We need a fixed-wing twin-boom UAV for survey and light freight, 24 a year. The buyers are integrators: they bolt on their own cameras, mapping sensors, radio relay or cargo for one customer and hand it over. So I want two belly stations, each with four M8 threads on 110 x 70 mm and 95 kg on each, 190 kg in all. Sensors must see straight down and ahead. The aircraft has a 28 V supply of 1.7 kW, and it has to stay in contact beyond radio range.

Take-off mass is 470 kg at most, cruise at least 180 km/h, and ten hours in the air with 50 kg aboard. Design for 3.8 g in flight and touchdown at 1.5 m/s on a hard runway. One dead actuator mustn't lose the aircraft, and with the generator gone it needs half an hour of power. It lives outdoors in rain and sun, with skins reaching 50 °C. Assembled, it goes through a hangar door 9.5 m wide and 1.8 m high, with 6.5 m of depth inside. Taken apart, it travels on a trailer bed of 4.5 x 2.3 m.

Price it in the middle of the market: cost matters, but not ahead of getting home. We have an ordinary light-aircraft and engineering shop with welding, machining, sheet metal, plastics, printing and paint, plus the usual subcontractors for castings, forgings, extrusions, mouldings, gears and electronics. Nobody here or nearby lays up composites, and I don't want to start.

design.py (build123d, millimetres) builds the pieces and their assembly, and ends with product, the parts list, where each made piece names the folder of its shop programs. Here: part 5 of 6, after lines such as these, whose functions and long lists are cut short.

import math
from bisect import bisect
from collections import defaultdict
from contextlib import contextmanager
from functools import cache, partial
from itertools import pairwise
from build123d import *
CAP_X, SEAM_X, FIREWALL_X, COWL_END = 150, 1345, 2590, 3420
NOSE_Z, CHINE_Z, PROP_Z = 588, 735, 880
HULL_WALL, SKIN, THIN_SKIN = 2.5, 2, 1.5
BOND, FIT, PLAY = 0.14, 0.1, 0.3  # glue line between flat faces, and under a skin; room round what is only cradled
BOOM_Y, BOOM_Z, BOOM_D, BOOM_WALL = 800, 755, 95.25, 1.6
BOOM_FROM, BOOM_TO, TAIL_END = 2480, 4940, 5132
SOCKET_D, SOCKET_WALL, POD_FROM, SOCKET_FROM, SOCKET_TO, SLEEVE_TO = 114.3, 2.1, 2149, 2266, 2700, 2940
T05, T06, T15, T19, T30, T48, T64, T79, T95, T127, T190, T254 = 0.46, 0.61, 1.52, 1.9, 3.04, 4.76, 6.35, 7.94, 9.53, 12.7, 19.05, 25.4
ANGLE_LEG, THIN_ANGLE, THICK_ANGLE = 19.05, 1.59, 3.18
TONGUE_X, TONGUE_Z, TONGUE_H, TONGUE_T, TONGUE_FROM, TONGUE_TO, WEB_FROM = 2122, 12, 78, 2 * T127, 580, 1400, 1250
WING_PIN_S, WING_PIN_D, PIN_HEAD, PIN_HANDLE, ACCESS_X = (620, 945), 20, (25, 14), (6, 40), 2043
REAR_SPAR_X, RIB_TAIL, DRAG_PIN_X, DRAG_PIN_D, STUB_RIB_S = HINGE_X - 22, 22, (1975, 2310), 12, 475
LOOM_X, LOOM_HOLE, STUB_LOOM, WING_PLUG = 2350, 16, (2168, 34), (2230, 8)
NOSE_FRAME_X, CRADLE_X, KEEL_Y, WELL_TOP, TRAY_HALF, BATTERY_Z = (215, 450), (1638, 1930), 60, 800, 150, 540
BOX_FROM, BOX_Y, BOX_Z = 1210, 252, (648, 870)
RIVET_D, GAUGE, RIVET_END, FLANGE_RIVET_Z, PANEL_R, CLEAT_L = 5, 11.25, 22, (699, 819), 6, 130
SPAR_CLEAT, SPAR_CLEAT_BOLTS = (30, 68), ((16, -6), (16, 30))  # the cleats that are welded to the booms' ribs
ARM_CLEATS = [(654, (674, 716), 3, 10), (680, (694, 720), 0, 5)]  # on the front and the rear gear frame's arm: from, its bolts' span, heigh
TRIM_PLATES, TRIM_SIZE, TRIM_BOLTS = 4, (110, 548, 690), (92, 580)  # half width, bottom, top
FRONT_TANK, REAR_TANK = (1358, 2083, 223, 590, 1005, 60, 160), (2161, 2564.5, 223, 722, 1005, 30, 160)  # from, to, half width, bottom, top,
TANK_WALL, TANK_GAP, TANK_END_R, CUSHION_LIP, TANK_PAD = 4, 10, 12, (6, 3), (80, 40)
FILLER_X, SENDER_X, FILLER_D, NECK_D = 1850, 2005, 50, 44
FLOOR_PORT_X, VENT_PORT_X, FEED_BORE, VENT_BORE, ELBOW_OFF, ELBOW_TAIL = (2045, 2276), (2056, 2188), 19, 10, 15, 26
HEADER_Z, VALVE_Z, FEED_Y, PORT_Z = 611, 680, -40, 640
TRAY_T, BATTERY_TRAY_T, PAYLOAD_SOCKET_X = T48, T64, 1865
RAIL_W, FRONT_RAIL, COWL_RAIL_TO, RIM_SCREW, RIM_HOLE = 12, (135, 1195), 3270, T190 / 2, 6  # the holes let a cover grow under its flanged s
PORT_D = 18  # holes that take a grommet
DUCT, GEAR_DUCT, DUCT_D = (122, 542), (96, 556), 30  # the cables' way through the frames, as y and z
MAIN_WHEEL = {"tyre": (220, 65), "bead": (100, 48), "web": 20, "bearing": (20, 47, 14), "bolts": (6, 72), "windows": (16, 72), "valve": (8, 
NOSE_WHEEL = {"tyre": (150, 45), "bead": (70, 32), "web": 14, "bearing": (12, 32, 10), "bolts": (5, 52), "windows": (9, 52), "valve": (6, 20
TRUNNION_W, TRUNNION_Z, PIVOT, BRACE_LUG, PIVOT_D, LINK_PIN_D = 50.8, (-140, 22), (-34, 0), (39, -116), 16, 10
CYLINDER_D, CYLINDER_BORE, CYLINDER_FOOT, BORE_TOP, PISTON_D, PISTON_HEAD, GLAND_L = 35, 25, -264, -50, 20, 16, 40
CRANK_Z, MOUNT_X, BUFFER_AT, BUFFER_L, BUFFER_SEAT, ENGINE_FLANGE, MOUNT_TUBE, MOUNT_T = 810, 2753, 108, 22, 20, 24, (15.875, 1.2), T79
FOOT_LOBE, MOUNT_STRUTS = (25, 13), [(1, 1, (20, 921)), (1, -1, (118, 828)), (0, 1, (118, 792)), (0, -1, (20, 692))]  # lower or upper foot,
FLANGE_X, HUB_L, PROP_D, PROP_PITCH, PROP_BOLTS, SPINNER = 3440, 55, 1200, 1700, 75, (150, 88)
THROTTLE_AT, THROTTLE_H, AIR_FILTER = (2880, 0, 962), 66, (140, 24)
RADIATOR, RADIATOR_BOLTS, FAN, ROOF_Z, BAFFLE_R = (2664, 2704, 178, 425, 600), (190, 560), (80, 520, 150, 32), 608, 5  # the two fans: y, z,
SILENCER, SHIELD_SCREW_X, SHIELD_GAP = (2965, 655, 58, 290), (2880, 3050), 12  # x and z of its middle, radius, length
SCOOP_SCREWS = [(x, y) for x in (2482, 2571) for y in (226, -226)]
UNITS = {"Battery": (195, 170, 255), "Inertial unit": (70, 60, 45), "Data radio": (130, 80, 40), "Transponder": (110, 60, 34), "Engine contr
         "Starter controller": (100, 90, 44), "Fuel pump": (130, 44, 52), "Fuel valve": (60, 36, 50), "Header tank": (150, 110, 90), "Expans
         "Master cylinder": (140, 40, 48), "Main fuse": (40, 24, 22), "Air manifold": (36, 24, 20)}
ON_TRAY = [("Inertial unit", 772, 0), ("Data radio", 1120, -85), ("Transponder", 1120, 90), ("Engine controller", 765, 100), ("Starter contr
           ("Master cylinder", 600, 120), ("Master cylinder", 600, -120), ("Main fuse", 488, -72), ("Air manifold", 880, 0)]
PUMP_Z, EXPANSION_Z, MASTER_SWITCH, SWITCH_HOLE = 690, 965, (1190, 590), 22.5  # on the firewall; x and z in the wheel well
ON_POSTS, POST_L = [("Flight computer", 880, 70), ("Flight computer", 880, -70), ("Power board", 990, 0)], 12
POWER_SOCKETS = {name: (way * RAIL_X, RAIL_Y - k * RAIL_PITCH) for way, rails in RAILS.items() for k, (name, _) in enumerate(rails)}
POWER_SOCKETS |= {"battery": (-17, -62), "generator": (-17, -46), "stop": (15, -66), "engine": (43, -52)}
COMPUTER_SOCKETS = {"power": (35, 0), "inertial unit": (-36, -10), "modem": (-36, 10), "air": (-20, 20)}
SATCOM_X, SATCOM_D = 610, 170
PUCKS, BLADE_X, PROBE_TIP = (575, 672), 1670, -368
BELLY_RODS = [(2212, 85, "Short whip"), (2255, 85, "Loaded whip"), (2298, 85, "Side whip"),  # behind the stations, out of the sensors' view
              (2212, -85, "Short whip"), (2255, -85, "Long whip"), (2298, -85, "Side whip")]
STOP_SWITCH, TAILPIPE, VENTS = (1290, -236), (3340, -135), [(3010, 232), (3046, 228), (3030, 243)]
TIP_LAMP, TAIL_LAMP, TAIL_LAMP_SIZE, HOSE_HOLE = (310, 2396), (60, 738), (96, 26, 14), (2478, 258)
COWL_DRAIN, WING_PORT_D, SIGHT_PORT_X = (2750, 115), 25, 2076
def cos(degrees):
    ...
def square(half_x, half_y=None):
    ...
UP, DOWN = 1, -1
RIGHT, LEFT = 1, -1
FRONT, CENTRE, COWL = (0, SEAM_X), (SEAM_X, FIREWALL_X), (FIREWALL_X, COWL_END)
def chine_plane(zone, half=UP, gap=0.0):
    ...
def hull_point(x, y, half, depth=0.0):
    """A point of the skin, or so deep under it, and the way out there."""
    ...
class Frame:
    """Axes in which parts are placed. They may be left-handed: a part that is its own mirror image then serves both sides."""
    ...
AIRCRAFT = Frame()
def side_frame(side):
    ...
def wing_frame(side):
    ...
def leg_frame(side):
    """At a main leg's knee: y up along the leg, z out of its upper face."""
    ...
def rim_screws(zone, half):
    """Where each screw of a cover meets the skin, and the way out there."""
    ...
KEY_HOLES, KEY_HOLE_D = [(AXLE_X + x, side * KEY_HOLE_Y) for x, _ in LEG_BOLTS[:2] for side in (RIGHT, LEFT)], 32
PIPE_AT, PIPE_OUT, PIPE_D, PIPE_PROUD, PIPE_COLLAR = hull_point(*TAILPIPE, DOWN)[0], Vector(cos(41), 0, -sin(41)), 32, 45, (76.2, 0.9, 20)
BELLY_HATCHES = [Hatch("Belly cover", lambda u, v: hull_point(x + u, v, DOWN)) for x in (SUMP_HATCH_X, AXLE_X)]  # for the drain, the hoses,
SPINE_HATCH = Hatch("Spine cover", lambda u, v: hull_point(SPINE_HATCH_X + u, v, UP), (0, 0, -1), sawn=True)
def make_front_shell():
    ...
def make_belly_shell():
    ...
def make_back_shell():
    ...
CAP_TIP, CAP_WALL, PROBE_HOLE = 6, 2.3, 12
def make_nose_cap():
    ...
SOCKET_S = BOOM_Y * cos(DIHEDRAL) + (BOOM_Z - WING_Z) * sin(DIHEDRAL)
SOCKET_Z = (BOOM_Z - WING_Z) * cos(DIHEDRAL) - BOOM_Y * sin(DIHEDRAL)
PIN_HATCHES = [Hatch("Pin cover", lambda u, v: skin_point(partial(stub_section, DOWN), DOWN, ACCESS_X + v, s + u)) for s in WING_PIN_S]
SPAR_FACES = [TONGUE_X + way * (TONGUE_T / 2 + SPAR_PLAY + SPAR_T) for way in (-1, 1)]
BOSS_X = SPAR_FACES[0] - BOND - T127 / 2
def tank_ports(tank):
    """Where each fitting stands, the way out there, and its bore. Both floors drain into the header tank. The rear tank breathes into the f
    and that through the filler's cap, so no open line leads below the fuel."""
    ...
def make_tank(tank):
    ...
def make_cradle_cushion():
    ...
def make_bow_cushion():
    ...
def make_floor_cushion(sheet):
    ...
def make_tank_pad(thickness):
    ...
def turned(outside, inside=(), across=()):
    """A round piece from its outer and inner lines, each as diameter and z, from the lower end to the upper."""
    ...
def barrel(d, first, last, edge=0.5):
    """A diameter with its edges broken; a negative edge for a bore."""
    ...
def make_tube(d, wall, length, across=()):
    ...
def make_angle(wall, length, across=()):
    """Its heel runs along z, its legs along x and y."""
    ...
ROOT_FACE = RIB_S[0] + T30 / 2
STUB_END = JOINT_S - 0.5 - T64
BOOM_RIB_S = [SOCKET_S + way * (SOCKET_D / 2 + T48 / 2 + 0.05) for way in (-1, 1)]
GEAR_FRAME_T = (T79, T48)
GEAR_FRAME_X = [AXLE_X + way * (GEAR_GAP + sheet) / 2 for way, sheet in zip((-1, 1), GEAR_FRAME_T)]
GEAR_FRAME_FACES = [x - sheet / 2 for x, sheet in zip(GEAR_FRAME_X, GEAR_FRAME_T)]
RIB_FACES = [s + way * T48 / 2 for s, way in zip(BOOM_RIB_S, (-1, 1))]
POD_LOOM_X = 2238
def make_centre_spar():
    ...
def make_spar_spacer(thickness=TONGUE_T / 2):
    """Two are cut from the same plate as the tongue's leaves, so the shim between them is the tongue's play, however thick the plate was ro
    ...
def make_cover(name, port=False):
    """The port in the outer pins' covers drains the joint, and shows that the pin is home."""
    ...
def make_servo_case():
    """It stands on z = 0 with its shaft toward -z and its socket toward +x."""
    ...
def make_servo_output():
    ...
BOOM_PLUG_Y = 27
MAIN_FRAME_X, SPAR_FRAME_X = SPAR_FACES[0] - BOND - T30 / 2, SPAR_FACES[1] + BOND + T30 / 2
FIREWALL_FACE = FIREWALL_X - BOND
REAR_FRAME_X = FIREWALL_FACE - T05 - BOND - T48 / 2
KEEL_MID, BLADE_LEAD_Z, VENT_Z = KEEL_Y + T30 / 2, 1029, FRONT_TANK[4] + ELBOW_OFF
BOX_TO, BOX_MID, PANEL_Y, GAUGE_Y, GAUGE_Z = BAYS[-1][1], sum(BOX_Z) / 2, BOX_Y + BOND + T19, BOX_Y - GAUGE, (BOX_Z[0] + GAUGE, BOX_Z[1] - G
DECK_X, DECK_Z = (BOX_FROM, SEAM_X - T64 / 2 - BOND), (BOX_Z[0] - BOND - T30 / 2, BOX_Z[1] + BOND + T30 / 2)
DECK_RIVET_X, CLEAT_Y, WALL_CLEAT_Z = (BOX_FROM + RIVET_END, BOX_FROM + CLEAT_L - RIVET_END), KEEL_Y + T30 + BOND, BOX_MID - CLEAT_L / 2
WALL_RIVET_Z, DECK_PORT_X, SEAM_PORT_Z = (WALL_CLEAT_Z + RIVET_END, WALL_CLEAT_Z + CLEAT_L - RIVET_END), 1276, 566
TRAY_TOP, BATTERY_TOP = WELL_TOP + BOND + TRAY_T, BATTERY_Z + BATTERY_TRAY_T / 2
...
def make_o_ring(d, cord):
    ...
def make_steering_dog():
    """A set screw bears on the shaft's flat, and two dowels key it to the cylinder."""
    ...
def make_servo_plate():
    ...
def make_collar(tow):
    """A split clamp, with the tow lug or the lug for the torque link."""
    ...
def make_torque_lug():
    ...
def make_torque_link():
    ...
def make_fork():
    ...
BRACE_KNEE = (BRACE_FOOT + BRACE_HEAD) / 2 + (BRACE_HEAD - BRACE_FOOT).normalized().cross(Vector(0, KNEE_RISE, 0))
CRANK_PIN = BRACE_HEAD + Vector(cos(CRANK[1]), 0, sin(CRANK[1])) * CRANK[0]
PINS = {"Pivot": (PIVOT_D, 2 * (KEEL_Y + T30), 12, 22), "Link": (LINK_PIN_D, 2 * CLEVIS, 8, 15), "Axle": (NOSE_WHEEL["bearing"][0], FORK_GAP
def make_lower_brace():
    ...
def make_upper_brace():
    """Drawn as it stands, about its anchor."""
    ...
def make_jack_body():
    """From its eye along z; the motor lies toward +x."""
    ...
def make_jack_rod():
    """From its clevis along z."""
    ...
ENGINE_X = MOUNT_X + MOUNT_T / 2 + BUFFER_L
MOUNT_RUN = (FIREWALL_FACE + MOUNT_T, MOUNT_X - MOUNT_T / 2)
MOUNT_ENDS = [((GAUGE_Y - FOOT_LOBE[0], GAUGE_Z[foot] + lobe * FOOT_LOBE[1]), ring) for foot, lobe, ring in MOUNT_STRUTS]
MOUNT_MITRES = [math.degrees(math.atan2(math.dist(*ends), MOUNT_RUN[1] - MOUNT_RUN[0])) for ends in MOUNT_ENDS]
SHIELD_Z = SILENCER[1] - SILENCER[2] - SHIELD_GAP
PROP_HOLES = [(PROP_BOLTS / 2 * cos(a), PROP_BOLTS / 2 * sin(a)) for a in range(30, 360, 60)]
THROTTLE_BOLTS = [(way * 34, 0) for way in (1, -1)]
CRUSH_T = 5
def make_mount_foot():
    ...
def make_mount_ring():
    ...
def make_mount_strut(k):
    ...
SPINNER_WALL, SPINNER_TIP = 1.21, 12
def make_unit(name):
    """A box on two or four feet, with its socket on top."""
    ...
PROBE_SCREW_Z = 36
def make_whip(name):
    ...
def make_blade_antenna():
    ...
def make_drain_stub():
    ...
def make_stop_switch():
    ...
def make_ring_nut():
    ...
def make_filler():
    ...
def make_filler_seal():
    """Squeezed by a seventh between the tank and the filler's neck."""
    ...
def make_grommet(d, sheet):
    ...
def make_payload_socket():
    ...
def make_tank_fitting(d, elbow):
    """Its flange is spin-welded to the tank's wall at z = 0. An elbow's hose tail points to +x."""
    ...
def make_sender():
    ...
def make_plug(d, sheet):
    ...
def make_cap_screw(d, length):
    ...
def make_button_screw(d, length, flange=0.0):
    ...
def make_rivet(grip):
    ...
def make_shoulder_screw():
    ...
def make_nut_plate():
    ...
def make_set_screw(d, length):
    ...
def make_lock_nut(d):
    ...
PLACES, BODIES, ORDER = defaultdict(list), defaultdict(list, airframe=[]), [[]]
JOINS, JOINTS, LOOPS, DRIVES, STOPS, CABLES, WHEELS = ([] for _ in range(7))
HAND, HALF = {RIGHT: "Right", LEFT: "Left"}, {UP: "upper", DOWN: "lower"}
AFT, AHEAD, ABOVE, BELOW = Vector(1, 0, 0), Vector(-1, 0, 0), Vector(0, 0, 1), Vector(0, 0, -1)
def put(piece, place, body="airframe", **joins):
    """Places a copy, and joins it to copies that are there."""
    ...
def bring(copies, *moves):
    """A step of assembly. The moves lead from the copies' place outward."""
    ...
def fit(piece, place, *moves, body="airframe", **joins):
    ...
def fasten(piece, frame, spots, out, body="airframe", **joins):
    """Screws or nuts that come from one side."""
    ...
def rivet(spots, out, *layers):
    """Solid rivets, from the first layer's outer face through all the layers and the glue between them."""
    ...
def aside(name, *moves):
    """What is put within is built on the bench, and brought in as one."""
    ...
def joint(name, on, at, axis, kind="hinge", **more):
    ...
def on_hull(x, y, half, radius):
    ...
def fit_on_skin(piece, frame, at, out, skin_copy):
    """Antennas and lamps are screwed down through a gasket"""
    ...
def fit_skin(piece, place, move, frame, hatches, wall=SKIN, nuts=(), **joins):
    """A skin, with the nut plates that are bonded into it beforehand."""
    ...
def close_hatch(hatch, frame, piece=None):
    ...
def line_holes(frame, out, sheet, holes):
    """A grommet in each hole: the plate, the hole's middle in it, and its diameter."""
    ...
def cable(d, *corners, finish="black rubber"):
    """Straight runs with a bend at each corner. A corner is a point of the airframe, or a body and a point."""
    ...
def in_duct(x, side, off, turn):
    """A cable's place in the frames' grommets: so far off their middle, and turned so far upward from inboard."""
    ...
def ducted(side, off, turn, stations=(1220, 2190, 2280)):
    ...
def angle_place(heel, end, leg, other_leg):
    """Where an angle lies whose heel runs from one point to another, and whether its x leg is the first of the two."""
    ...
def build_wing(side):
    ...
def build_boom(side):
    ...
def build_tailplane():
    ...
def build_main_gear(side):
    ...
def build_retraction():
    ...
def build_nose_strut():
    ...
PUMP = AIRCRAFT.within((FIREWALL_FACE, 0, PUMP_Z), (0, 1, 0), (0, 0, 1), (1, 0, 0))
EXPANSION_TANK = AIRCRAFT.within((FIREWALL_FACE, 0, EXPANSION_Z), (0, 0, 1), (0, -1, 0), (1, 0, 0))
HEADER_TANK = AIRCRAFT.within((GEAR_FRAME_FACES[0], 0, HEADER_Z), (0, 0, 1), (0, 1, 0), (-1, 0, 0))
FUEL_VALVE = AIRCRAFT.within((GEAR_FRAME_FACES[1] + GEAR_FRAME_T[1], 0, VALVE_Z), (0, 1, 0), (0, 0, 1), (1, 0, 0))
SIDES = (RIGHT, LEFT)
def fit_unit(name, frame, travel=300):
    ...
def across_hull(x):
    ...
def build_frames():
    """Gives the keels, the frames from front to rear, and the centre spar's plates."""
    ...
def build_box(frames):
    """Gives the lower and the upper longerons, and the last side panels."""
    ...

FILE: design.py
def fit_deck(level, longerons, walls, seam):
    """The lower (0) or the upper deck, and the cleats that join it to the well's walls."""
    way, z = (DOWN, UP)[level], DECK_Z[level]
    deck = fit(("Lower deck", "Upper deck")[level], Pos(0, 0, z), ABOVE * way * 20, glue=[*longerons[level], seam])
    rivet([(x, side * GAUGE_Y, z + way * T30 / 2) for x in DECK_RIVET_X for side in SIDES], ABOVE * way, T30, THICK_ANGLE)
    if not walls:
        line_holes(AIRCRAFT, (0, 0, 1), T30, [(deck, (DECK_PORT_X, 0, z), PORT_D)])
        walls += bring([put("Well wall", AIRCRAFT.flat((0, side * KEEL_MID, 0)), glue=[seam]) for side in SIDES], AHEAD * 150)
    for side, wall in zip(SIDES, walls):
        heel, out = Vector(BOX_FROM, side * CLEAT_Y, BOX_Z[level]), Vector(0, side, 0)
        fit("Cleat", angle_place(heel, heel + AFT * CLEAT_L, out, BELOW * way)[0], out * 20, glue=[deck, wall])
        rivet([(x, side * (CLEAT_Y + GAUGE), z + way * T30 / 2) for x in DECK_RIVET_X], ABOVE * way, T30, THICK_ANGLE)
        rivet([(x, side * KEEL_Y, GAUGE_Z[level]) for x in DECK_RIVET_X], -out, T30, THICK_ANGLE)
    return deck


def build_nose(longerons, seam):
    """Gives the well's walls, the well frame and the front sill."""
    walls = []
    fit_deck(0, longerons, walls, seam)
    for side, wall in zip(SIDES, walls):
        heel, out = Vector(DECK_X[1], side * CLEAT_Y, WALL_CLEAT_Z), Vector(0, side, 0)
        fit("Cleat", angle_place(heel, heel + ABOVE * CLEAT_L, out, AHEAD)[0], out * 20, glue=[seam, wall])
        rivet([(SEAM_X + T64 / 2, side * (CLEAT_Y + GAUGE), z) for z in WALL_RIVET_Z], AFT, T64, THICK_ANGLE)
        rivet([(DECK_X[1] - GAUGE, side * KEEL_Y, z) for z in WALL_RIVET_Z], -out, T30, THICK_ANGLE)
    frames = [fit("Well frame", across_hull(NOSE_FRAME_X[1]), AHEAD * 20, glue=walls)]
    floor = fit("Battery tray", Pos(BATTERY_X, 0, BATTERY_Z), AHEAD * 20, glue=frames)
    frames.append(fit("Nose frame", across_hull(NOSE_FRAME_X[0]), AHEAD * 20, glue=[floor]))
    face, bolts = NOSE_FRAME_X[0] - T30 / 2, [(side * TRIM_BOLTS[0], TRIM_BOLTS[1]) for side in SIDES]
    for k in range(TRIM_PLATES):
        fit("Trim weight", across_hull(face - (k + 0.5) * T95), AHEAD * 20)
    fasten("Cap screw M8x60", AIRCRAFT, [(face - TRIM_PLATES * T95, y, z) for y, z in bolts], (-1, 0, 0))
    fasten("Lock nut M8", AIRCRAFT, [(face + T30, y, z) for y, z in bolts], (1, 0, 0))
    build_retraction()
    for side, wall in zip(SIDES, walls):
        bring([put("Well plug", AIRCRAFT.axial((pin.X, side * (KEEL_Y + T30), pin.Z), (0, side, 0)), snap=[wall]) for pin in (BRACE_KNEE, CRANK_PIN)], Vector(0, side * 10, 0))
    deck = fit_deck(1, longerons, walls, seam)
    fit("Well bulkhead", across_hull(BOX_FROM + T30 / 2), AHEAD * 20, glue=[deck, *walls])
    switch = AIRCRAFT.within((MASTER_SWITCH[0], -KEEL_Y, MASTER_SWITCH[1]))
    fit("Master switch", switch.axial(z=(0, 1, 0)), switch.y * 40)
    fit("Ring nut", switch.axial((0, -T30, 0), (0, -1, 0)), switch.y * -35)
    sill = fit("Front sill", chine_plane(FRONT).offset(-BOND - T95 / 2).location, ABOVE * 300, glue=frames)
    fit("Front rail", chine_plane(FRONT).offset(RIM_SCREW).location, ABOVE * 300, glue=[sill])
    return walls, frames[0], sill


def fit_tanks(frames):
    """Gives the bows that hold them down."""
    seam, *cradles, main, behind, front_gear, rear_gear, rear = frames
    for side in SIDES:
        bring([put("Cradle cushion", side_frame(side).flat((x, 0, 0), (0, 1, 0)), glue=[cradle]) for x, cradle in zip(CRADLE_X, cradles)], Vector(0, -side * 10, 15))
    bring([put(f"{name} floor cushion", across_hull(x), glue=[frame]) for name, x, frame in zip(("Front", "Rear"), GEAR_FRAME_X, (front_gear, rear_gear))], ABOVE * 15)
    pads = [(seam, SEAM_X + T64 / 2, 760, 1, 1), (main, MAIN_FRAME_X - T30 / 2, 720, -1, 1), (behind, SPAR_FRAME_X + T30 / 2, 770, 1, 1), (rear, REAR_FRAME_X - T48 / 2, GAUGE_Z[1], -1, 2)]
    for frame, x, z, way, gaps in pads:
        fit(f"Tank pad {gaps * TANK_GAP}", AIRCRAFT.flat((x + way * gaps * TANK_GAP / 2, 0, z), (0, 1, 0)), AFT * way * 10, glue=[frame])
    for piece, sizes, tail in (("Rear tank", REAR_TANK, AHEAD), ("Front tank", FRONT_TANK, AFT)):
        with aside(piece.lower(), ABOVE * 520):
            tank = fit(piece, Location())
            for name, (at, out, _) in zip(("Tank fitting" if sizes == REAR_TANK else "Tank elbow", "Vent elbow"), tank_ports(sizes)):
                fit(name, AIRCRAFT.axial(at, out, tail), out * 10, weld=[tank])
    seals = bring([put("Filler seal", Pos(x, 0, FRONT_TANK[4]), snap=[tank]) for x in (FILLER_X, SENDER_X)], ABOVE * 12)
    fit("Fuel sender", Pos(SENDER_X, 0, FRONT_TANK[4]), ABOVE * 420, press=seals[1:])
    bows = []
    for piece, x, frame in zip(("Fore tank bow", "Front tank bow", "Rear tank bow"), BOW_X, (*cradles, front_gear)):
        with aside(piece.lower(), ABOVE * 200):
            bows.append(fit(piece, across_hull(x), glue=[frame]))
            fit("Bow cushion", across_hull(x), BELOW * 30, glue=bows[-1:])
    return bows


def build_fuselage():
    keels, frames, spars = build_frames()
    seam, main, gear, rear = frames[0], frames[3], frames[5:7], frames[-1]
    longerons, last_panels = build_box(frames)
    walls, well_frame, sill = build_nose(longerons, seam)
    scoop_screws = [hull_point(x, y, DOWN) for x, y in SCOOP_SCREWS]
    belly = fit_skin("Belly shell", Location(), BELOW * 320, AIRCRAFT, BELLY_HATCHES, HULL_WALL, [(at - out * FIT / 2, out, AFT) for at, out in scoop_screws], glue=[*keels, *frames])
    for side in SIDES:
        at, out = hull_point(HOSE_HOLE[0], side * HOSE_HOLE[1], DOWN, T30 / 2)
        line_holes(AIRCRAFT, out, T30, [(belly, at, PORT_D)])
    fit("Scoop", SCOOP.location, BELOW * 30)
    for at, out in scoop_screws:
        fasten("Button screw M4x12", AIRCRAFT, [at + out * (T15 + 0.67)], out)
    front = fit("Front shell", Location(), BELOW * 340, glue=[*walls, well_frame, seam, sill, belly])
    cap = fit("Nose cap", Location(), AHEAD * 40, glue=[front, sill])
    build_nose_strut()
    for side in SIDES:
        fit(f"{HAND[side]} leg cuff", Location(), leg_frame(side).y * -20, glue=[belly])
        build_main_gear(side)
    for x, y in KEY_HOLES:
        at, out = hull_point(x, y, DOWN)
        fit("Belly plug", AIRCRAFT.axial(at, out), out * 10, snap=[belly])
    for hatch in BELLY_HATCHES:
        close_hatch(hatch, AIRCRAFT)
    fit_unit("Fuel pump", PUMP, 60)
    fit_unit("Expansion tank", EXPANSION_TANK, 60)
    chine_frame = chine_plane(COWL)
    for side, panel in zip(SIDES, last_panels):
        rails, along = [], Frame(chine_frame.origin, chine_frame.x_dir, (0, side, 0), chine_frame.z_dir)
        for half in (DOWN, UP):
            rails.append(fit("Cowl rail", along.flat((0, 0, half * RIM_SCREW), y=(0, 1, 0)), along.x * 70, glue=[panel, rear, *rails]))
    bows = fit_tanks(frames)
    back = fit_skin("Back shell", Location(), ABOVE * 340, AIRCRAFT, [SPINE_HATCH], HULL_WALL, glue=[seam, main, rear, *bows, *frames[1:3], *gear, belly])
    close_hatch(SPINE_HATCH, AIRCRAFT)
    fit("Fuel filler", AIRCRAFT.axial(on_hull(FILLER_X, 0, UP, 36)[0] + ABOVE * 0.2), ABOVE * 60, glue=[back])  # its flange is screwed down on sealant
    fit_on_skin("Blade antenna", AIRCRAFT, *on_hull(BLADE_X, 0, UP, 32), back)
    fit("Payload socket", AIRCRAFT.axial(*on_hull(PAYLOAD_SOCKET_X, 0, DOWN, 16)), BELOW * 30, glue=[belly])
    for x, y, piece in BELLY_RODS:
        fit_on_skin(piece, AIRCRAFT, *on_hull(x, y, DOWN, 6), belly)
    at, out = hull_point(*STOP_SWITCH, DOWN)
    fit("Stop switch", AIRCRAFT.axial(at + out * 0.02, out), out * 40)
    fit("Ring nut", AIRCRAFT.axial(at - out * (HULL_WALL + 0.75), -out), out * -35, AHEAD * 200, ABOVE * 400)
    fit("Probe socket", AIRCRAFT.axial((CAP_TIP - BOND, 0, NOSE_Z), AHEAD, BELOW), AHEAD * 20, glue=[cap])
    fit("Air data probe", AIRCRAFT.axial((CAP_TIP - BOND - 25, 0, NOSE_Z), AHEAD), AHEAD * 45)
    fasten("Set screw M4x5", AIRCRAFT, [(CAP_TIP - BOND - PROBE_SCREW_Z, 0, NOSE_Z - 10)], (0, 0, -1))
    for side in SIDES:
        build_stub(side, spars, gear)
    fit_unit("Battery", AIRCRAFT.within((BATTERY_X, 0, BATTERY_TOP)))
    with aside("tray", ABOVE * 300):
        tray = fit("Tray", Pos(0, 0, TRAY_TOP - TRAY_T / 2), glue=[*walls, well_frame])
        line_holes(AIRCRAFT, (0, 0, 1), TRAY_T, [(tray, (*port, TRAY_TOP - TRAY_T / 2), PORT_D) for port in TRAY_PORTS])
        for name, x, y in ON_TRAY:
            fit_unit(name, AIRCRAFT.within((x, y, TRAY_TOP)))
        fit("Satellite antenna", Pos(SATCOM_X, 0, TRAY_TOP), ABOVE * 50)
        fasten("Button screw M4x8", AIRCRAFT, [(SATCOM_X + u, v, TRAY_TOP + 3) for u, v in SATCOM_FEET], (0, 0, 1))
        for name, x, y in ON_POSTS:
            spots = [(x + u, y + v) for u, v in board_holes(name)]
            bring([put("Board post", Pos(*spot, TRAY_TOP)) for spot in spots], ABOVE * 10)
            fit(name, Pos(x, y, TRAY_TOP + POST_L), ABOVE * 50)
            fasten("Button screw M3x6", AIRCRAFT, [(*spot, TRAY_TOP + POST_L + 1.6) for spot in spots], (0, 0, 1))


def build_stub(side, spars, gear):
    w, hand = wing_frame(side), HAND[side]
    nose = fit("Stub nose rib", w.flat((0, STUB_RIB_S, 0)), AHEAD * 30, w.y * 200, glue=spars[:1])
    root = fit("Stub root rib", w.flat((0, STUB_RIB_S, 0)), w.z * 120, glue=[spars[1], gear[0]])
    with aside(f"{hand.lower()} socket", w.y * 280):  # TIG welded
        socket = fit("Boom socket", side_frame(side).axial((SOCKET_FROM, BOOM_Y, BOOM_Z), (1, 0, 0), (0, 0, 1)))
        ribs = [fit(piece, w.flat((0, s, 0)), w.y * way * 20, weld=[socket], glue=spars) for piece, s, way in zip(("Inner boom rib", "Outer boom rib"), BOOM_RIB_S, (-1, 1))]
        for rib, face, way in zip(ribs, RIB_FACES, (-1, 1)):
            fit("Spar cleat", w.flat((SPAR_FACES[1] + T79 / 2, face, 0), (0, way, 0)), w.y * way * 20, weld=[rib])
        bring([put(f"{name} arm cleat", w.flat((x - sheet / 2, 0, 0), (0, 1, 0)), weld=ribs[:1]) for name, x, sheet in zip(("Front", "Rear"), GEAR_FRAME_FACES, GEAR_FRAME_T)], w.y * -20)
        fit("Pod nose", w.axial((SOCKET_FROM, SOCKET_S, SOCKET_Z), (1, 0, 0), (0, -1, 0)), AHEAD * 20, glue=[socket])
    passes = [*[(rib, (STUB_LOOM[0], s, STUB_LOOM[1])) for rib, s in zip((root, *ribs), (STUB_RIB_S, *BOOM_RIB_S))], (root, (POD_LOOM_X, STUB_RIB_S, SOCKET_Z))]
    line_holes(w, (0, 1, 0), T48, [(*where, PORT_D) for where in passes])
    fasten("Cap screw M8x20", w, [(SPAR_FACES[1] + T79, face + way * u, z) for face, way in zip(RIB_FACES, (-1, 1)) for u, z in SPAR_CLEAT_BOLTS], (1, 0, 0))
    for x, sheet, (_, bolts, z, d), length in zip(GEAR_FRAME_FACES, GEAR_FRAME_T, ARM_CLEATS, (30, 20)):
        fasten(f"Cap screw M{d}x{length}", w, [(x - sheet, s, z) for s in bolts], (-1, 0, 0))
        fasten(f"Lock nut M{d}", w, [(x + sheet, s, z) for s in bolts], (1, 0, 0))
    bring([put("Pin boss", w.flat((BOSS_X, s, TONGUE_Z), (0, 1, 0)), glue=spars[:1]) for s in WING_PIN_S], AHEAD * 20)
    rear = fit("Stub spar", w.flat((LOOM_X, 0, 0), (0, 1, 0)), w.y * 20, glue=ribs[1:])
    end = fit("Stub end rib", w.flat((0, STUB_END + T64 / 2, 0)), w.y * 20, glue=[*spars, rear])
    skins = []
    for half, hatches in ((DOWN, PIN_HATCHES), (UP, [])):
        skins.append(fit_skin(f"{hand} {HALF[half]} stub skin", w.axial(), w.z * half * 150, w, hatches, SKIN + 0.05, glue=[nose, root, *gear, *ribs, end, *skins]))


def weld_mount():
    """TIG welded in a jig."""
    ring = fit("Mount ring", AIRCRAFT.flat((MOUNT_X, 0, CRANK_Z), (0, 1, 0)))
    for side in SIDES:
        half, struts = side_frame(side), ([], [])
        for k, (ends, mitre, (foot, *_)) in enumerate(zip(MOUNT_ENDS, MOUNT_MITRES, MOUNT_STRUTS)):
            a, b = (Vector(x, y, z) for x, (y, z) in zip(MOUNT_RUN, ends))
            struts[foot].append(fit(f"Mount strut {k + 1}" if k else "Mount strut", half.axial(a + (b - a).normalized() * 0.1 / cos(mitre), b - a, (0, (b - a).Y, (b - a).Z)), AHEAD * 20, weld=[ring]))
        bring([put("Mount foot", half.flat((MOUNT_RUN[0] - MOUNT_T / 2, GAUGE_Y, z), (0, 1, 0)), weld=pair) for z, pair in zip(GAUGE_Z, struts)], AHEAD * 20)


def screw_cover(zone, half):
    for at, out in rim_screws(zone, half):
        fasten("Flanged screw M4x12", AIRCRAFT, [at + out * 0.5], out)


def build_power_plant():
    shaft, throttle = AIRCRAFT.within((FLANGE_X, 0, PROP_Z), (0, 1, 0), (0, 0, 1), (1, 0, 0)), AIRCRAFT.within(THROTTLE_AT)
    buffers, ears = [(y, CRANK_Z + z) for y, z in square(BUFFER_AT)], [(side * RADIATOR_BOLTS[0], RADIATOR_BOLTS[1]) for side in SIDES]
    bring([put("Radiator post", AIRCRAFT.axial((FIREWALL_FACE, y, z), AFT)) for y, z in ears], AFT * 20)
    fit("Baffle", AIRCRAFT.axial((RADIATOR[0], 0, 0), AHEAD, ABOVE), AFT * 78, BELOW * 240)
    fit("Radiator", Location(), AFT * 20, BELOW * 200)
    fasten("Cap screw M6x85", AIRCRAFT, [(RADIATOR[0] + 4, y, z) for y, z in ears], (1, 0, 0))
    with aside("engine", AFT * 40, ABOVE * 600):  # it is hung in its mount on the bench
        weld_mount()
        for way in (1, -1):
            for y, z in buffers:
                fit("Rubber mount", AIRCRAFT.axial((MOUNT_X + way * MOUNT_T / 2, y, z), AFT * way), AFT * way * 10)
        engine = bring([put("Engine", Location()), put("Propeller flange", shaft.axial(), "propeller")], AFT * 40)
        for y, z in buffers:
            fasten("Cap screw M10x90", AIRCRAFT, [(MOUNT_RUN[1] - BUFFER_L, y, z)], (-1, 0, 0))
            fasten("Lock nut M10", AIRCRAFT, [(ENGINE_X + ENGINE_FLANGE, y, z)], (1, 0, 0))
        valve = bring([put("Throttle body", throttle.axial()), put("Throttle flap", throttle.axial((0, 0, 28)), "throttle")], ABOVE * 30)
        fasten("Cap screw M6x16", throttle, [(x, y, 6) for x, y in THROTTLE_BOLTS], (0, 0, 1))
        fit("Air filter", throttle.axial((0, 0, THROTTLE_H)), ABOVE * 20, press=valve[:1])  # and a hose clip
        fit("Heat shield", AIRCRAFT.axial((SILENCER[0], 0, SHIELD_Z - T06), x=(0, -1, 0)), BELOW * 50)
        fasten("Flanged screw M6x12", AIRCRAFT, [(x, 0, SHIELD_Z - T06) for x in SHIELD_SCREW_X], (0, 0, -1))
    for y, z in FOOT_BOLTS:
        fasten("Cap screw M10x30", AIRCRAFT, [(MOUNT_RUN[0], y, z)], (1, 0, 0))
    with aside("lower cowl", BELOW * 10, PIPE_OUT * (PIPE_PROUD + 20), BELOW * 480):
        cowl = fit("Lower cowl", Location())
        fit("Pipe collar", AIRCRAFT.axial(PIPE_AT + PIPE_OUT * (4 - PIPE_COLLAR[2]), PIPE_OUT, -hull_point(*TAILPIPE, DOWN)[1]), PIPE_OUT * 60, glue=[cowl])  # in silicone
        fit_on_skin("Drain stub", AIRCRAFT, *on_hull(*COWL_DRAIN, DOWN, 10), cowl)
    screw_cover(COWL, DOWN)
    fit("Upper cowl", Location(), ABOVE * 480)
    screw_cover(COWL, UP)
    fit("Propeller", shaft.axial(), AFT * 30, body="propeller")
    fit("Crush plate", shaft.axial((0, 0, HUB_L)), AFT * 30, body="propeller")
    fit("Spinner plate", shaft.axial((0, 0, HUB_L + CRUSH_T + T30 / 2)), AFT * 90, body="propeller")
    fasten("Cap screw M8x75", shaft, [(x, y, HUB_L + CRUSH_T + T30) for x, y in PROP_HOLES], (0, 0, 1), "propeller")
    fit("Spinner", shaft.axial((0, 0, HUB_L + SPINNER[1] - SPINNER_WALL), (0, 0, -1)), AFT * 100, body="propeller")
    fasten("Button screw M6x10", shaft, [(0, 0, HUB_L + SPINNER[1])], (0, 0, 1), "propeller")
    joint("propeller", "airframe", shaft.origin, AFT)
    joint("throttle", "airframe", throttle.point(0, 0, 28), Vector(0, 1, 0), range=[0, 80])
    DRIVES.extend([{"joint": "propeller", "by": engine, "rated": 160, "peak": 175, "speed": 15600}, {"joint": "throttle", "by": valve, "rated": 2, "peak": 4, "speed": 80}])


def close_nose():
    cover = fit("Nose cover", Location(), ABOVE * 480)
    screw_cover(FRONT, UP)
    for x in PUCKS:
        fit_on_skin("Navigation antenna", AIRCRAFT, *on_hull(x, 0, UP, 0), cover)


def plugged(name, rise, board=2):
    """A socket on one of the boards, and a point so far above it."""
    x, y = (POWER_SOCKETS if board == 2 else COMPUTER_SOCKETS)[name]
    at = Vector(ON_POSTS[board][1] + x, ON_POSTS[board][2] + y, TRAY_TOP + POST_L + (3 if name == "air" else 10))
    return [at, at + ABOVE * rise]


def socket_of(name, which=0):
    x, y = [(x, y) for unit, x, y in ON_TRAY if unit == name][which]
    return Vector(x, y, TRAY_TOP + UNITS[name][2] + 8)

def lay_looms():
    for side in SIDES:
        w, hand = wing_frame(side), HAND[side].lower()

        def down(start, x, y=180):
            """Over the tray's edge, and down beside the well."""
            return [*start, (x, side * y, start[1].Z), (x, side * y, 610)]

        cable(8, *down(plugged(f"{hand} wing", 50), 985), *ducted(side, 8, 146, (1220, STUB_LOOM[0] + 28)), (STUB_LOOM[0] + 22, side * 240, 600), (STUB_LOOM[0], side * 330, 700), *[w.point(*p) for p in (
            (STUB_LOOM[0], 420, STUB_LOOM[1]), (STUB_LOOM[0], 890, STUB_LOOM[1]), (WING_PLUG[0], 925, WING_PLUG[1]), (WING_PLUG[0], ROOT_FACE - T64 - 34, WING_PLUG[1]))])
        cable(8, *down(plugged(f"{hand} boom", 65), 1005), *ducted(side, 8, -146, (1220, 2210)), (POD_LOOM_X, side * 240, 600), (POD_LOOM_X, side * 320, 690), w.point(POD_LOOM_X, 430, SOCKET_Z),
              w.point(POD_LOOM_X, SOCKET_S + BOOM_PLUG_Y, SOCKET_Z), (BOOM_FROM - 34, side * (BOOM_Y + BOOM_PLUG_Y), BOOM_Z))
        d, unit, finish = (9, "Engine controller", "black rubber") if side == RIGHT else (15, "Starter controller", "orange plastic")
        start = [socket_of(unit), socket_of(unit) + ABOVE * 55]
        cable(d, *down(start, 850, 190), *ducted(side, 4.5, 0), in_duct(2480, side, 4.5, 0), (2555, side * DUCT[0], PORT_Z), (2625, side * DUCT[0], PORT_Z), (2665, side * 100, 740), (2715, side * 45, 765),
              (ENGINE_X, side * 45, 765), finish=finish)
    start, valve = [socket_of("Engine controller"), socket_of("Engine controller") + ABOVE * 35], FUEL_VALVE.point(0, 0, UNITS["Fuel valve"][2] + 8)
    for turn, start, end in ((-100, start, [(2555, DUCT[0] + 3, PORT_Z - 8), (2665, DUCT[0] + 3, PORT_Z - 8), PUMP.point(20, -30, 90), PUMP.point(0, 0, 84), PUMP.point(0, 0, UNITS["Fuel pump"][2] + 8)]), (-70, plugged("fuel valve", 60), [(2535, 70, 640), valve + AFT * 22, valve])):
        cable(4, *start, (880, 172 - turn / 10, 870), (880, 172 - turn / 10, 610), *ducted(RIGHT, 9.6, turn), in_duct(2480, RIGHT, 9.6, turn), *end)


def lay_cables():
    lay_looms()
    fuse, switch, starter = socket_of("Main fuse"), Vector(MASTER_SWITCH[0], -KEEL_Y - 34, MASTER_SWITCH[1]), socket_of("Starter controller")
    for run in (((BATTERY_X, 0, BATTERY_TOP + UNITS["Battery"][2] + 8), (BATTERY_X, 0, 860), (fuse.X, fuse.Y, 880), fuse),
                (fuse - Vector(0, 12, 17), (fuse.X, -195, fuse.Z - 8), (560, -205, 690), (1080, -215, 650), switch + Vector(-8, -85, 0), switch + AHEAD * 8),
                (switch + AFT * 8, switch + Vector(8, -70, 0), (1170, -215, 720), (1090, -185, 925), *plugged("battery", 105)[::-1]),
                (starter + Vector(UNITS["Starter controller"][0] / 2, 0, -18), starter + Vector(90, 0, -10), (890, -80, 930), *plugged("generator", 105)[::-1])):
        cable(15, *run, finish="red plastic")
    cable(4, socket_of("Engine controller"), socket_of("Engine controller") + ABOVE * 60, starter + ABOVE * 52, starter)
    for board, side in enumerate(SIDES):
        cable(4, *plugged(f"{HAND[side].lower()} computer", 28), *plugged("power", 28, board)[::-1])
        cable(4, *plugged("inertial unit", 55, board), socket_of("Inertial unit") + ABOVE * 26, socket_of("Inertial unit"))
        cable(4, *plugged("modem", 65, board), (720, side * 30, 880), (700, side * 22, TRAY_TOP + 24), (SATCOM_X + 56, side * 22, TRAY_TOP + 24))
        cable(4, *plugged("brakes", 85), (740, side * 125, 915), socket_of("Master cylinder", board) + ABOVE * 22, socket_of("Master cylinder", board))
    for name, rail in (("Data radio", "radios"), ("Transponder", "radios"), ("Engine controller", "engine")):
        cable(4, *plugged(rail, 60), socket_of(name) + ABOVE * 30, socket_of(name))
    cable(5, *plugged("satellite link", 75), (810, -40, 900), (715, -10, 880), (700, -10, TRAY_TOP + 24), (SATCOM_X + 59, -10, TRAY_TOP + 24))
    for x in PUCKS:
        at, out = hull_point(x, 0, UP)
        cable(3, at - out * 10, at - out * 30, socket_of("Inertial unit") + ABOVE * 70, socket_of("Inertial unit"))
    from_probe = [Vector(p) for p in ((CAP_TIP + 8, 0, NOSE_Z), (80, 0, NOSE_Z), (130, 0, 670), (175, 40, 720), (225, 110, 730), (430, 135, 815), (520, 165, 825), (830, 165, 850))]
    cable(3, *[p + BELOW * 2 for p in from_probe], *plugged("probe", 45)[::-1])  # its heater
    manifold = socket_of("Air manifold")
    for u in (-1.7, 1.7):  # pitot and static pressure, by the manifold to both computers
        port = manifold + AFT * 2 * u
        cable(3, *[p + Vector(0, u, 1) for p in from_probe], port + ABOVE * 55, port, finish="blue plastic")
        for board, side in enumerate(SIDES):
            cable(3, *[port + Vector(0, side * 5, z) for z in (0, 30)], *[p + AFT * u for p in plugged("air", 45, board)[::-1]], finish="blue plastic")
    cable(3, *[manifold + Vector(-7, 0, z) for z in (0, 45)], socket_of("Inertial unit") + ABOVE * 22, socket_of("Inertial unit"), finish="blue plastic")  # static pressure for its barometer
    cable(4, socket_of("Data radio"), socket_of("Data radio") + ABOVE * 40, (1290, -2, BLADE_LEAD_Z), (BLADE_X, -2, BLADE_LEAD_Z - 1), hull_point(BLADE_X, 0, UP, 8)[0])
    cable(3, socket_of("Engine controller"), socket_of("Engine controller") + ABOVE * 70, (1290, 2, BLADE_LEAD_Z),
          *[(x, y, BLADE_LEAD_Z) for x, y in ((CRADLE_X[0] + 6, 2), (1720, 40), (1885, 40), (CRADLE_X[1] - 14, 0), (SENDER_X, 0))], (SENDER_X, 0, FRONT_TANK[4] + 14))
    cable(4, *plugged("payload", 60), (*TRAY_PORTS[0], 875), (*TRAY_PORTS[0], 786), (1130, 42, 786), (1250, 42, 786), (DECK_PORT_X, 0, 700), (DECK_PORT_X, 0, SEAM_PORT_Z),
          (SEAM_X + 30, 0, SEAM_PORT_Z), (PAYLOAD_SOCKET_X, 0, SEAM_PORT_Z + 4), hull_point(PAYLOAD_SOCKET_X, 0, DOWN, 26)[0])  # down through the tray, the well and the lower deck
    for k, (x, y, piece) in enumerate(BELLY_RODS):  # over the tray's edge, and aft where the ducts have room
        side, turn, over = (RIGHT, -12, 1025) if y > 0 else (LEFT, -62, 1025)
        radio, turn, over = socket_of("Data radio" if piece == "Side whip" else "Transponder"), turn - 18 * (k % 3), over + 4 * (k % 3)
        cable(3, radio, radio + ABOVE * 30, (over, side * 180, 880), (over, side * 180, 610), *ducted(side, 10.4, turn, (1220, 2190)), (x, y, 537), hull_point(x, y, DOWN, 6)[0])
    at, out = hull_point(*STOP_SWITCH, DOWN)
    cable(4, at - out * 34, at - out * 55, (1130, -200, 625), (1060, -190, 860), *plugged("stop", 30)[::-1])
    cable(5, *plugged("jack", 32), (*TRAY_PORTS[2], 857), (*TRAY_PORTS[2], 765), ("jack", (1092, 0, 746)))
    cable(4, (ENGINE_X + 12, 42, CRANK_Z + BUFFER_AT + 27), (ENGINE_X + 12, 42, THROTTLE_AT[2] + 28), (THROTTLE_AT[0] - 20, 42, THROTTLE_AT[2] + 28))
    for side in SIDES:  # the radiator's fans
        cable(4, (ENGINE_X + 12, side * 60, CRANK_Z - BUFFER_AT - 27), (ENGINE_X + 12, side * 60, 600), (2770, side * FAN[0], FAN[1]), (RADIATOR[1] + FAN[3], side * FAN[0], FAN[1]))


def lay_hoses():
    (feed, breather), (drain, vent) = ([at + out * ELBOW_OFF + AFT * way * ELBOW_TAIL for at, out, _ in tank_ports(tank)] for tank, way in ((FRONT_TANK, 1), (REAR_TANK, -1)))
    header, valve, pump = (UNITS[name] for name in ("Header tank", "Fuel valve", "Fuel pump"))
    for d, *run in ((FEED_BORE + 6, feed, feed + Vector(95, 0, 4), HEADER_TANK.point(0, 0, header[2] + 38), HEADER_TANK.point(0, 0, header[2] + 8)),
                    (FEED_BORE + 6, (FLOOR_PORT_X[1], 0, drain.Z - 7), (FLOOR_PORT_X[1], 0, HEADER_Z + header[0] / 2)),
                    (VENT_BORE + 6, breather, vent),
                    (12, HEADER_TANK.point(-10, 30, 0), (2490, 30, HEADER_Z - 10), (2490, 15, 630), FUEL_VALVE.point(15, -valve[1] / 2, 30)),  # from the header's dip tube, 8 bore
                    (12, FUEL_VALVE.point(-15, -valve[1] / 2, 30), (2490, -15, PORT_Z), (2540, FEED_Y, PORT_Z), (2700, FEED_Y, PORT_Z), (2700, FEED_Y, PUMP_Z), PUMP.point(FEED_Y, 0, pump[2])),
                    (12, PUMP.point(-FEED_Y, 0, pump[2]), (2690, -FEED_Y, PUMP_Z), (2690, 0, 800), (ENGINE_X, 0, 800))):
        cable(d, *run, finish="blue plastic")
    for side in SIDES:  # coolant
        cable(20, (RADIATOR[1], side * 165, 470), (2770, side * 165, 485), (2800, side * 125, 620), (2830, side * 70, 694))
    cable(10, EXPANSION_TANK.point(0, 0, UNITS["Expansion tank"][2] + 8), (2800, 0, EXPANSION_Z), (2818, 0, 905))


build_fuselage()
build_power_plant()
close_nose()
for wing_side in (RIGHT, LEFT):
    build_boom(wing_side)
build_tailplane()
for wing_side in (RIGHT, LEFT):
    build_wing(wing_side)
lay_cables()
lay_hoses()

if __name__ == "__main__":
    assembly = Compound(children=[
        *[place * piece for piece in [make_keel()] for place in PLACES["Keel"]],  # Keel
        PLACES["Front cradle"][0] * make_cradle(CRADLE_X[0]),  # Front cradle-1
        PLACES["Cradle"][0] * make_cradle(CRADLE_X[1]),  # Cradle-1
        PLACES["Main frame"][0] * make_main_frame(),  # Main frame-1
        PLACES["Spar frame"][0] * make_spar_frame(),  # Spar frame-1
        PLACES["Front gear frame"][0] * make_gear_frame(False),  # Front gear frame-1
        *[place * piece for piece in [make_saddle()] for place in PLACES["Saddle"]],  # Saddle
        PLACES["Rear gear frame"][0] * make_gear_frame(True),  # Rear gear frame-1
        *[place * piece for piece in [make_cap_screw(10, 25)] for place in PLACES["Cap screw M10x25"]],  # Cap screw M10x25
        PLACES["Header tank"][0] * make_unit("Header tank"),  # Header tank-1
        PLACES["Fuel valve"][0] * make_unit("Fuel valve"),  # Fuel valve-1
        PLACES["Seam frame"][0] * make_seam_frame(),  # Seam frame-1
        PLACES["Rear frame"][0] * make_rear_frame(),  # Rear frame-1
        PLACES["Firewall"][0] * make_firewall(),  # Firewall-1
        *[place * piece for piece in [make_centre_spar()] for place in PLACES["Centre spar"]],  # Centre spar
        *[place * piece for piece in [make_spar_spacer()] for place in PLACES["Spar spacer"]],  # Spar spacer
        *[place * piece for piece in [make_spar_spacer(T06)] for place in PLACES["Spar shim"]],  # Spar shim
        *[place * piece for piece in [make_payload_plate()] for place in PLACES["Payload plate"]],  # Payload plate
        *[place * piece for piece in [make_grommet(DUCT_D, T64)] for place in PLACES["Grommet 30x6"]],  # Grommet 30x6
        *[place * piece for piece in [make_grommet(DUCT_D, T30)] for place in PLACES["Grommet 30x3"]],  # Grommet 30x3
        *[place * piece for piece in [make_grommet(DUCT_D, T48)] for place in PLACES["Grommet 30x5"]],  # Grommet 30x5
        *[place * piece for piece in [make_grommet(DUCT_D, T79)] for place in PLACES["Grommet 30x8"]],  # Grommet 30x8
        *[place * piece for piece in [make_grommet(PORT_D, T64)] for place in PLACES["Grommet 18x6"]],  # Grommet 18x6
        *[place * piece for piece in [make_grommet(PORT_D, T48)] for place in PLACES["Grommet 18x5"]],  # Grommet 18x5
        *[place * piece for piece in [make_longeron(True)] for place in PLACES["Longeron"]],  # Longeron
        *[place * piece for piece in [make_longeron(False)] for place in PLACES["Counter longeron"]],  # Counter longeron
        *[place * piece for piece in [make_end_block()] for place in PLACES["End block"]],  # End block
        *[place * piece for piece in [make_side_panel(0)] for place in PLACES["Side panel 1"]],  # Side panel 1
        *[place * piece for piece in [make_side_panel(1)] for place in PLACES["Side panel 2"]],  # Side panel 2
        *[place * piece for piece in [make_side_panel(2)] for place in PLACES["Side panel 3"]],  # Side panel 3
        *[place * piece for piece in [make_side_panel(3)] for place in PLACES["Side panel 4"]],  # Side panel 4
        *[place * piece for piece in [make_side_panel(4)] for place in PLACES["Side panel 5"]],  # Side panel 5
        *[place * piece for piece in [make_side_panel(5)] for place in PLACES["Side panel 6"]],  # Side panel 6
        *[place * piece for piece in [make_rivet(5.08)] for place in PLACES["Rivet 5x5.08"]],  # Rivet 5x5.08
        *[place * piece for piece in [make_rivet(5.22)] for place in PLACES["Rivet 5x5.22"]],  # Rivet 5x5.22
        *[place * piece for piece in [make_rivet(6.36)] for place in PLACES["Rivet 5x6.36"]],  # Rivet 5x6.36
        *[place * piece for piece in [make_rivet(7.12)] for place in PLACES["Rivet 5x7.12"]],  # Rivet 5x7.12
        *[place * piece for piece in [make_rivet(7.40)] for place in PLACES["Rivet 5x7.40"]],  # Rivet 5x7.40
        *[place * piece for piece in [make_rivet(8.39)] for place in PLACES["Rivet 5x8.39"]],  # Rivet 5x8.39
        *[place * piece for piece in [make_rivet(8.84)] for place in PLACES["Rivet 5x8.84"]],  # Rivet 5x8.84
        *[place * piece for piece in [make_rivet(9.67)] for place in PLACES["Rivet 5x9.67"]],  # Rivet 5x9.67
        *[place * piece for piece in [make_rivet(12.02)] for place in PLACES["Rivet 5x12.02"]],  # Rivet 5x12.02
        *[place * piece for piece in [make_rivet(21.23)] for place in PLACES["Rivet 5x21.23"]],  # Rivet 5x21.23
        PLACES["Fire grommet 18"][0] * make_grommet(PORT_D, T48 + BOND + T05),  # Fire grommet 18-1
        *[place * piece for piece in [make_grommet(DUCT_D, T48 + BOND + T05)] for place in PLACES["Fire grommet 30"]],  # Fire grommet 30
        PLACES["Lower deck"][0] * make_deck(True),  # Lower deck-1
        PLACES["Upper deck"][0] * make_deck(False),  # Upper deck-1
        *[place * piece for piece in [make_angle(THICK_ANGLE, CLEAT_L, CLEAT_HOLES)] for place in PLACES["Cleat"]],  # Cleat
        *[place * piece for piece in [make_well_wall()] for place in PLACES["Well wall"]],  # Well wall
        PLACES["Well frame"][0] * make_well_frame(),  # Well frame-1
        PLACES["Battery tray"][0] * make_battery_tray(),  # Battery tray-1
        PLACES["Nose frame"][0] * make_nose_frame(),  # Nose frame-1
        *[place * piece for piece in [make_trim_weight()] for place in PLACES["Trim weight"]],  # Trim weight
        *[place * piece for piece in [make_plug(WELL_PLUG_D, T30)] for place in PLACES["Well plug"]],  # Well plug
        PLACES["Well bulkhead"][0] * make_well_bulkhead(),  # Well bulkhead-1
        PLACES["Trunnion"][0] * make_trunnion(),  # Trunnion-1
        *[place * piece for piece in [make_flanged_bush(CYLINDER_D, BUSH_SEAT + 0.08, BUSH_LONG, 47, BUSH_RIM)] for place in PLACES["Strut bush"]],  # Strut bush
        *[place * piece for piece in [turned(*spacer_lines(22, PIVOT_D, KEEL_Y - TRUNNION_W / 2 - 0.2))] for place in PLACES["Trunnion spacer"]],  # Trunnion spacer
        *[place * piece for piece in [turned(*pin_lines(*PINS["Pivot"]))] for place in PLACES["Pivot pin"]],  # Pivot pin
        *[place * piece for piece in [make_lock_nut(12)] for place in PLACES["Lock nut M12"]],  # Lock nut M12
        PLACES["Upper brace"][0] * make_upper_brace(),  # Upper brace-1
        *[place * piece for piece in [turned(*spacer_lines(22, PIVOT_D, KEEL_Y - T190 / 2 - 0.2))] for place in PLACES["Anchor spacer"]],  # Anchor spacer
        *[place * piece for piece in [make_lower_brace()] for place in PLACES["Lower brace"]],  # Lower brace
        *[place * piece for piece in [turned(*pin_lines(*PINS["Link"]))] for place in PLACES["Link pin"]],  # Link pin
        *[place * piece for piece in [make_lock_nut(8)] for place in PLACES["Lock nut M8"]],  # Lock nut M8
        PLACES["Jack body"][0] * make_jack_body(),  # Jack body-1
        PLACES["Jack rod"][0] * make_jack_rod(),  # Jack rod-1
        PLACES["Master switch"][0] * make_stop_switch(),  # Master switch-1
        *[place * piece for piece in [make_ring_nut()] for place in PLACES["Ring nut"]],  # Ring nut
        PLACES["Front sill"][0] * make_front_sill(),  # Front sill-1
        PLACES["Front rail"][0] * make_front_rail(),  # Front rail-1
        PLACES["Belly shell"][0] * make_belly_shell(),  # Belly shell-1
        *[place * piece for piece in [make_nut_plate()] for place in PLACES["Nut plate"]],  # Nut plate
        *[place * piece for piece in [make_grommet(PORT_D, T30)] for place in PLACES["Grommet 18x3"]],  # Grommet 18x3
        PLACES["Scoop"][0] * make_scoop(),  # Scoop-1
        *[place * piece for piece in [make_button_screw(4, 12)] for place in PLACES["Button screw M4x12"]],  # Button screw M4x12
        PLACES["Front shell"][0] * make_front_shell(),  # Front shell-1
        PLACES["Nose cap"][0] * make_nose_cap(),  # Nose cap-1
        PLACES["Strut cylinder"][0] * turned(*cylinder_lines(), CYLINDER_HOLES),  # Strut cylinder-1
        PLACES["Tow collar"][0] * make_collar(True),  # Tow collar-1
        *[place * piece for piece in [make_cap_screw(5, 20)] for place in PLACES["Cap screw M5x20"]],  # Cap screw M5x20
        PLACES["Link collar"][0] * make_collar(False),  # Link collar-1
        PLACES["Orifice plate"][0] * turned(*orifice_lines()),  # Orifice plate-1
        PLACES["Charge valve"][0] * make_charge_valve(),  # Charge valve-1
        *[place * piece for piece in [turned(barrel(DOG_PIN[0], 0, DOG_PIN[1], 0.4))] for place in PLACES["Dog pin"]],  # Dog pin
        PLACES["Strut piston"][0] * turned(*piston_lines(), PISTON_HOLES),  # Strut piston-1
        PLACES["Piston ring"][0] * make_o_ring(20, 2.5),  # Piston ring-1
        PLACES["Gland"][0] * turned(*gland_lines(), GLAND_HOLES),  # Gland-1
        PLACES["Fork"][0] * make_fork(),  # Fork-1
        PLACES["Torque lug"][0] * make_torque_lug(),  # Torque lug-1
        *[place * piece for piece in [make_cap_screw(5, 25)] for place in PLACES["Cap screw M5x25"]],  # Cap screw M5x25
        PLACES["Button screw M5x40"][0] * make_button_screw(5, 40),  # Button screw M5x40-1
        *[place * piece for piece in [make_lock_nut(5)] for place in PLACES["Lock nut M5"]],  # Lock nut M5
        *[place * piece for piece in [make_torque_link()] for place in PLACES["Torque link"]],  # Torque link
        *[place * piece for piece in [make_shoulder_screw()] for place in PLACES["Shoulder screw"]],  # Shoulder screw
        PLACES["Nose tyre"][0] * make_tyre(NOSE_WHEEL),  # Nose tyre-1
        PLACES["Nose hub"][0] * turned(*nose_hub_lines()),  # Nose hub-1
        PLACES["Nose bearing spacer"][0] * turned(*bearing_spacer_lines(NOSE_WHEEL)),  # Nose bearing spacer-1
        *[place * piece for piece in [turned(*rim_lines(NOSE_WHEEL), rim_holes(NOSE_WHEEL))] for place in PLACES["Nose rim"]],  # Nose rim
        *[place * piece for piece in [make_bearing_ring(NOSE_WHEEL, True)] for place in PLACES["Nose bearing outer ring"]],  # Nose bearing outer ring
        *[place * piece for piece in [make_bearing_ring(NOSE_WHEEL, False)] for place in PLACES["Nose bearing inner ring"]],  # Nose bearing inner ring
        *[place * piece for piece in [make_axle_spacer()] for place in PLACES["Axle spacer"]],  # Axle spacer
        PLACES["Axle pin"][0] * turned(*pin_lines(*PINS["Axle"])),  # Axle pin-1
        *[place * piece for piece in [make_lock_nut(10)] for place in PLACES["Lock nut M10"]],  # Lock nut M10
        PLACES["Steering dog"][0] * make_steering_dog(),  # Steering dog-1
        *[place * piece for piece in [make_tube(8, 1.85, POST_H)] for place in PLACES["Servo post"]],  # Servo post
        PLACES["Servo plate"][0] * make_servo_plate(),  # Servo plate-1
        *[place * piece for piece in [make_servo_case()] for place in PLACES["Servo case"]],  # Servo case
        *[place * piece for piece in [make_servo_output()] for place in PLACES["Servo output"]],  # Servo output
        *[place * piece for piece in [make_cap_screw(4, 25)] for place in PLACES["Cap screw M4x25"]],  # Cap screw M4x25
        PLACES["Set screw M5x16"][0] * make_set_screw(5, 16),  # Set screw M5x16-1
        *[place * piece for piece in [make_button_screw(4, 10)] for place in PLACES["Button screw M4x10"]],  # Button screw M4x10
        *[place * piece for piece in [make_main_leg()] for place in PLACES["Main leg"]],  # Main leg
        PLACES["Right leg cuff"][0] * make_leg_cuff(RIGHT),  # Right leg cuff-1
        PLACES["Left leg cuff"][0] * make_leg_cuff(LEFT),  # Left leg cuff-1
        *[place * piece for piece in [make_cap_screw(10, 45)] for place in PLACES["Cap screw M10x45"]],  # Cap screw M10x45
        *[place * piece for piece in [make_strut_lug()] for place in PLACES["Strut lug"]],  # Strut lug
        *[place * piece for piece in [make_cap_screw(5, 16)] for place in PLACES["Cap screw M5x16"]],  # Cap screw M5x16
        *[place * piece for piece in [make_clamp_pad()] for place in PLACES["Clamp pad"]],  # Clamp pad
        *[place * piece for piece in [make_drag_strut()] for place in PLACES["Drag strut"]],  # Drag strut
        *[place * piece for piece in [make_cap_screw(8, 60)] for place in PLACES["Cap screw M8x60"]],  # Cap screw M8x60
        *[place * piece for piece in [make_cap_screw(8, 25)] for place in PLACES["Cap screw M8x25"]],  # Cap screw M8x25
        *[place * piece for piece in [make_caliper_plate()] for place in PLACES["Caliper plate"]],  # Caliper plate
        *[place * piece for piece in [turned(*main_axle_lines(), AXLE_HOLES)] for place in PLACES["Main axle"]],  # Main axle
        *[place * piece for piece in [make_cap_screw(8, 30)] for place in PLACES["Cap screw M8x30"]],  # Cap screw M8x30
        *[place * piece for piece in [make_tyre(MAIN_WHEEL)] for place in PLACES["Main tyre"]],  # Main tyre
        *[place * piece for piece in [turned(*bearing_spacer_lines(MAIN_WHEEL))] for place in PLACES["Main bearing spacer"]],  # Main bearing spacer
        *[place * piece for piece in [turned(*rim_lines(MAIN_WHEEL), rim_holes(MAIN_WHEEL))] for place in PLACES["Main rim"]],  # Main rim
        *[place * piece for piece in [make_bearing_ring(MAIN_WHEEL, True)] for place in PLACES["Main bearing outer ring"]],  # Main bearing outer ring
        *[place * piece for piece in [make_bearing_ring(MAIN_WHEEL, False)] for place in PLACES["Main bearing inner ring"]],  # Main bearing inner ring
        *[place * piece for piece in [turned(*disc_carrier_lines(), CARRIER_HOLES)] for place in PLACES["Disc carrier"]],  # Disc carrier
        *[place * piece for piece in [make_brake_disc()] for place in PLACES["Brake disc"]],  # Brake disc
        *[place * piece for piece in [make_cap_screw(6, 75)] for place in PLACES["Cap screw M6x75"]],  # Cap screw M6x75
        *[place * piece for piece in [make_lock_nut(16)] for place in PLACES["Lock nut M16"]],  # Lock nut M16
        *[place * piece for piece in [make_caliper()] for place in PLACES["Brake caliper"]],  # Brake caliper
        *[place * piece for piece in [make_cap_screw(8, 16)] for place in PLACES["Cap screw M8x16"]],  # Cap screw M8x16
        *[place * piece for piece in [make_cover("Belly cover")] for place in PLACES["Belly cover"]],  # Belly cover
        *[place * piece for piece in [make_plug(KEY_HOLE_D, HULL_WALL + 0.5)] for place in PLACES["Belly plug"]],  # Belly plug
        PLACES["Fuel pump"][0] * make_unit("Fuel pump"),  # Fuel pump-1
        PLACES["Expansion tank"][0] * make_unit("Expansion tank"),  # Expansion tank-1
        *[place * piece for piece in [make_button_screw(4, 8)] for place in PLACES["Button screw M4x8"]],  # Button screw M4x8
        PLACES["Mount ring"][0] * make_mount_ring(),  # Mount ring-1
        *[place * piece for piece in [make_mount_strut(0)] for place in PLACES["Mount strut"]],  # Mount strut
        *[place * piece for piece in [make_mount_strut(1)] for place in PLACES["Mount strut 2"]],  # Mount strut 2
        *[place * piece for piece in [make_mount_strut(2)] for place in PLACES["Mount strut 3"]],  # Mount strut 3
        *[place * piece for piece in [make_mount_strut(3)] for place in PLACES["Mount strut 4"]],  # Mount strut 4
        *[place * piece for piece in [make_mount_foot()] for place in PLACES["Mount foot"]],  # Mount foot
        *[place * piece for piece in [make_cap_screw(10, 30)] for place in PLACES["Cap screw M10x30"]],  # Cap screw M10x30
        *[place * piece for piece in [make_cowl_rail()] for place in PLACES["Cowl rail"]],  # Cowl rail
        *[place * piece for piece in [make_cradle_cushion()] for place in PLACES["Cradle cushion"]],  # Cradle cushion
        PLACES["Front floor cushion"][0] * make_floor_cushion(GEAR_FRAME_T[0]),  # Front floor cushion-1
        PLACES["Rear floor cushion"][0] * make_floor_cushion(GEAR_FRAME_T[1]),  # Rear floor cushion-1
        *[place * piece for piece in [make_tank_pad(TANK_GAP)] for place in PLACES["Tank pad 10"]],  # Tank pad 10
        PLACES["Tank pad 20"][0] * make_tank_pad(2 * TANK_GAP),  # Tank pad 20-1
        PLACES["Rear tank"][0] * make_tank(REAR_TANK),  # Rear tank-1
        PLACES["Tank fitting"][0] * make_tank_fitting(FEED_BORE, False),  # Tank fitting-1
        PLACES["Tank elbow"][0] * make_tank_fitting(FEED_BORE, True),  # Tank elbow-1
        *[place * piece for piece in [make_tank_fitting(VENT_BORE, True)] for place in PLACES["Vent elbow"]],  # Vent elbow
        PLACES["Front tank"][0] * make_tank(FRONT_TANK),  # Front tank-1
        *[place * piece for piece in [make_filler_seal()] for place in PLACES["Filler seal"]],  # Filler seal
        PLACES["Fuel sender"][0] * make_sender(),  # Fuel sender-1
        PLACES["Fore tank bow"][0] * make_tank_bow(BOW_X[0]),  # Fore tank bow-1
        PLACES["Front tank bow"][0] * make_tank_bow(BOW_X[1]),  # Front tank bow-1
        PLACES["Rear tank bow"][0] * make_tank_bow(BOW_X[2]),  # Rear tank bow-1
        *[place * piece for piece in [make_bow_cushion()] for place in PLACES["Bow cushion"]],  # Bow cushion
        PLACES["Back shell"][0] * make_back_shell(),  # Back shell-1
        PLACES["Spine cover"][0] * make_cover("Spine cover"),  # Spine cover-1
        PLACES["Fuel filler"][0] * make_filler(),  # Fuel filler-1
        PLACES["Blade antenna"][0] * make_blade_antenna(),  # Blade antenna-1
        PLACES["Payload socket"][0] * make_payload_socket(),  # Payload socket-1
        PLACES["Long whip"][0] * make_whip("Long whip"),  # Long whip-1
        PLACES["Loaded whip"][0] * make_whip("Loaded whip"),  # Loaded whip-1
        *[place * piece for piece in [make_whip("Side whip")] for place in PLACES["Side whip"]],  # Side whip
        PLACES["Drain stub"][0] * make_drain_stub(),  # Drain stub-1
        *[place * piece for piece in [make_whip("Short whip")] for place in PLACES["Short whip"]],  # Short whip
        PLACES["Stop switch"][0] * make_stop_switch(),  # Stop switch-1
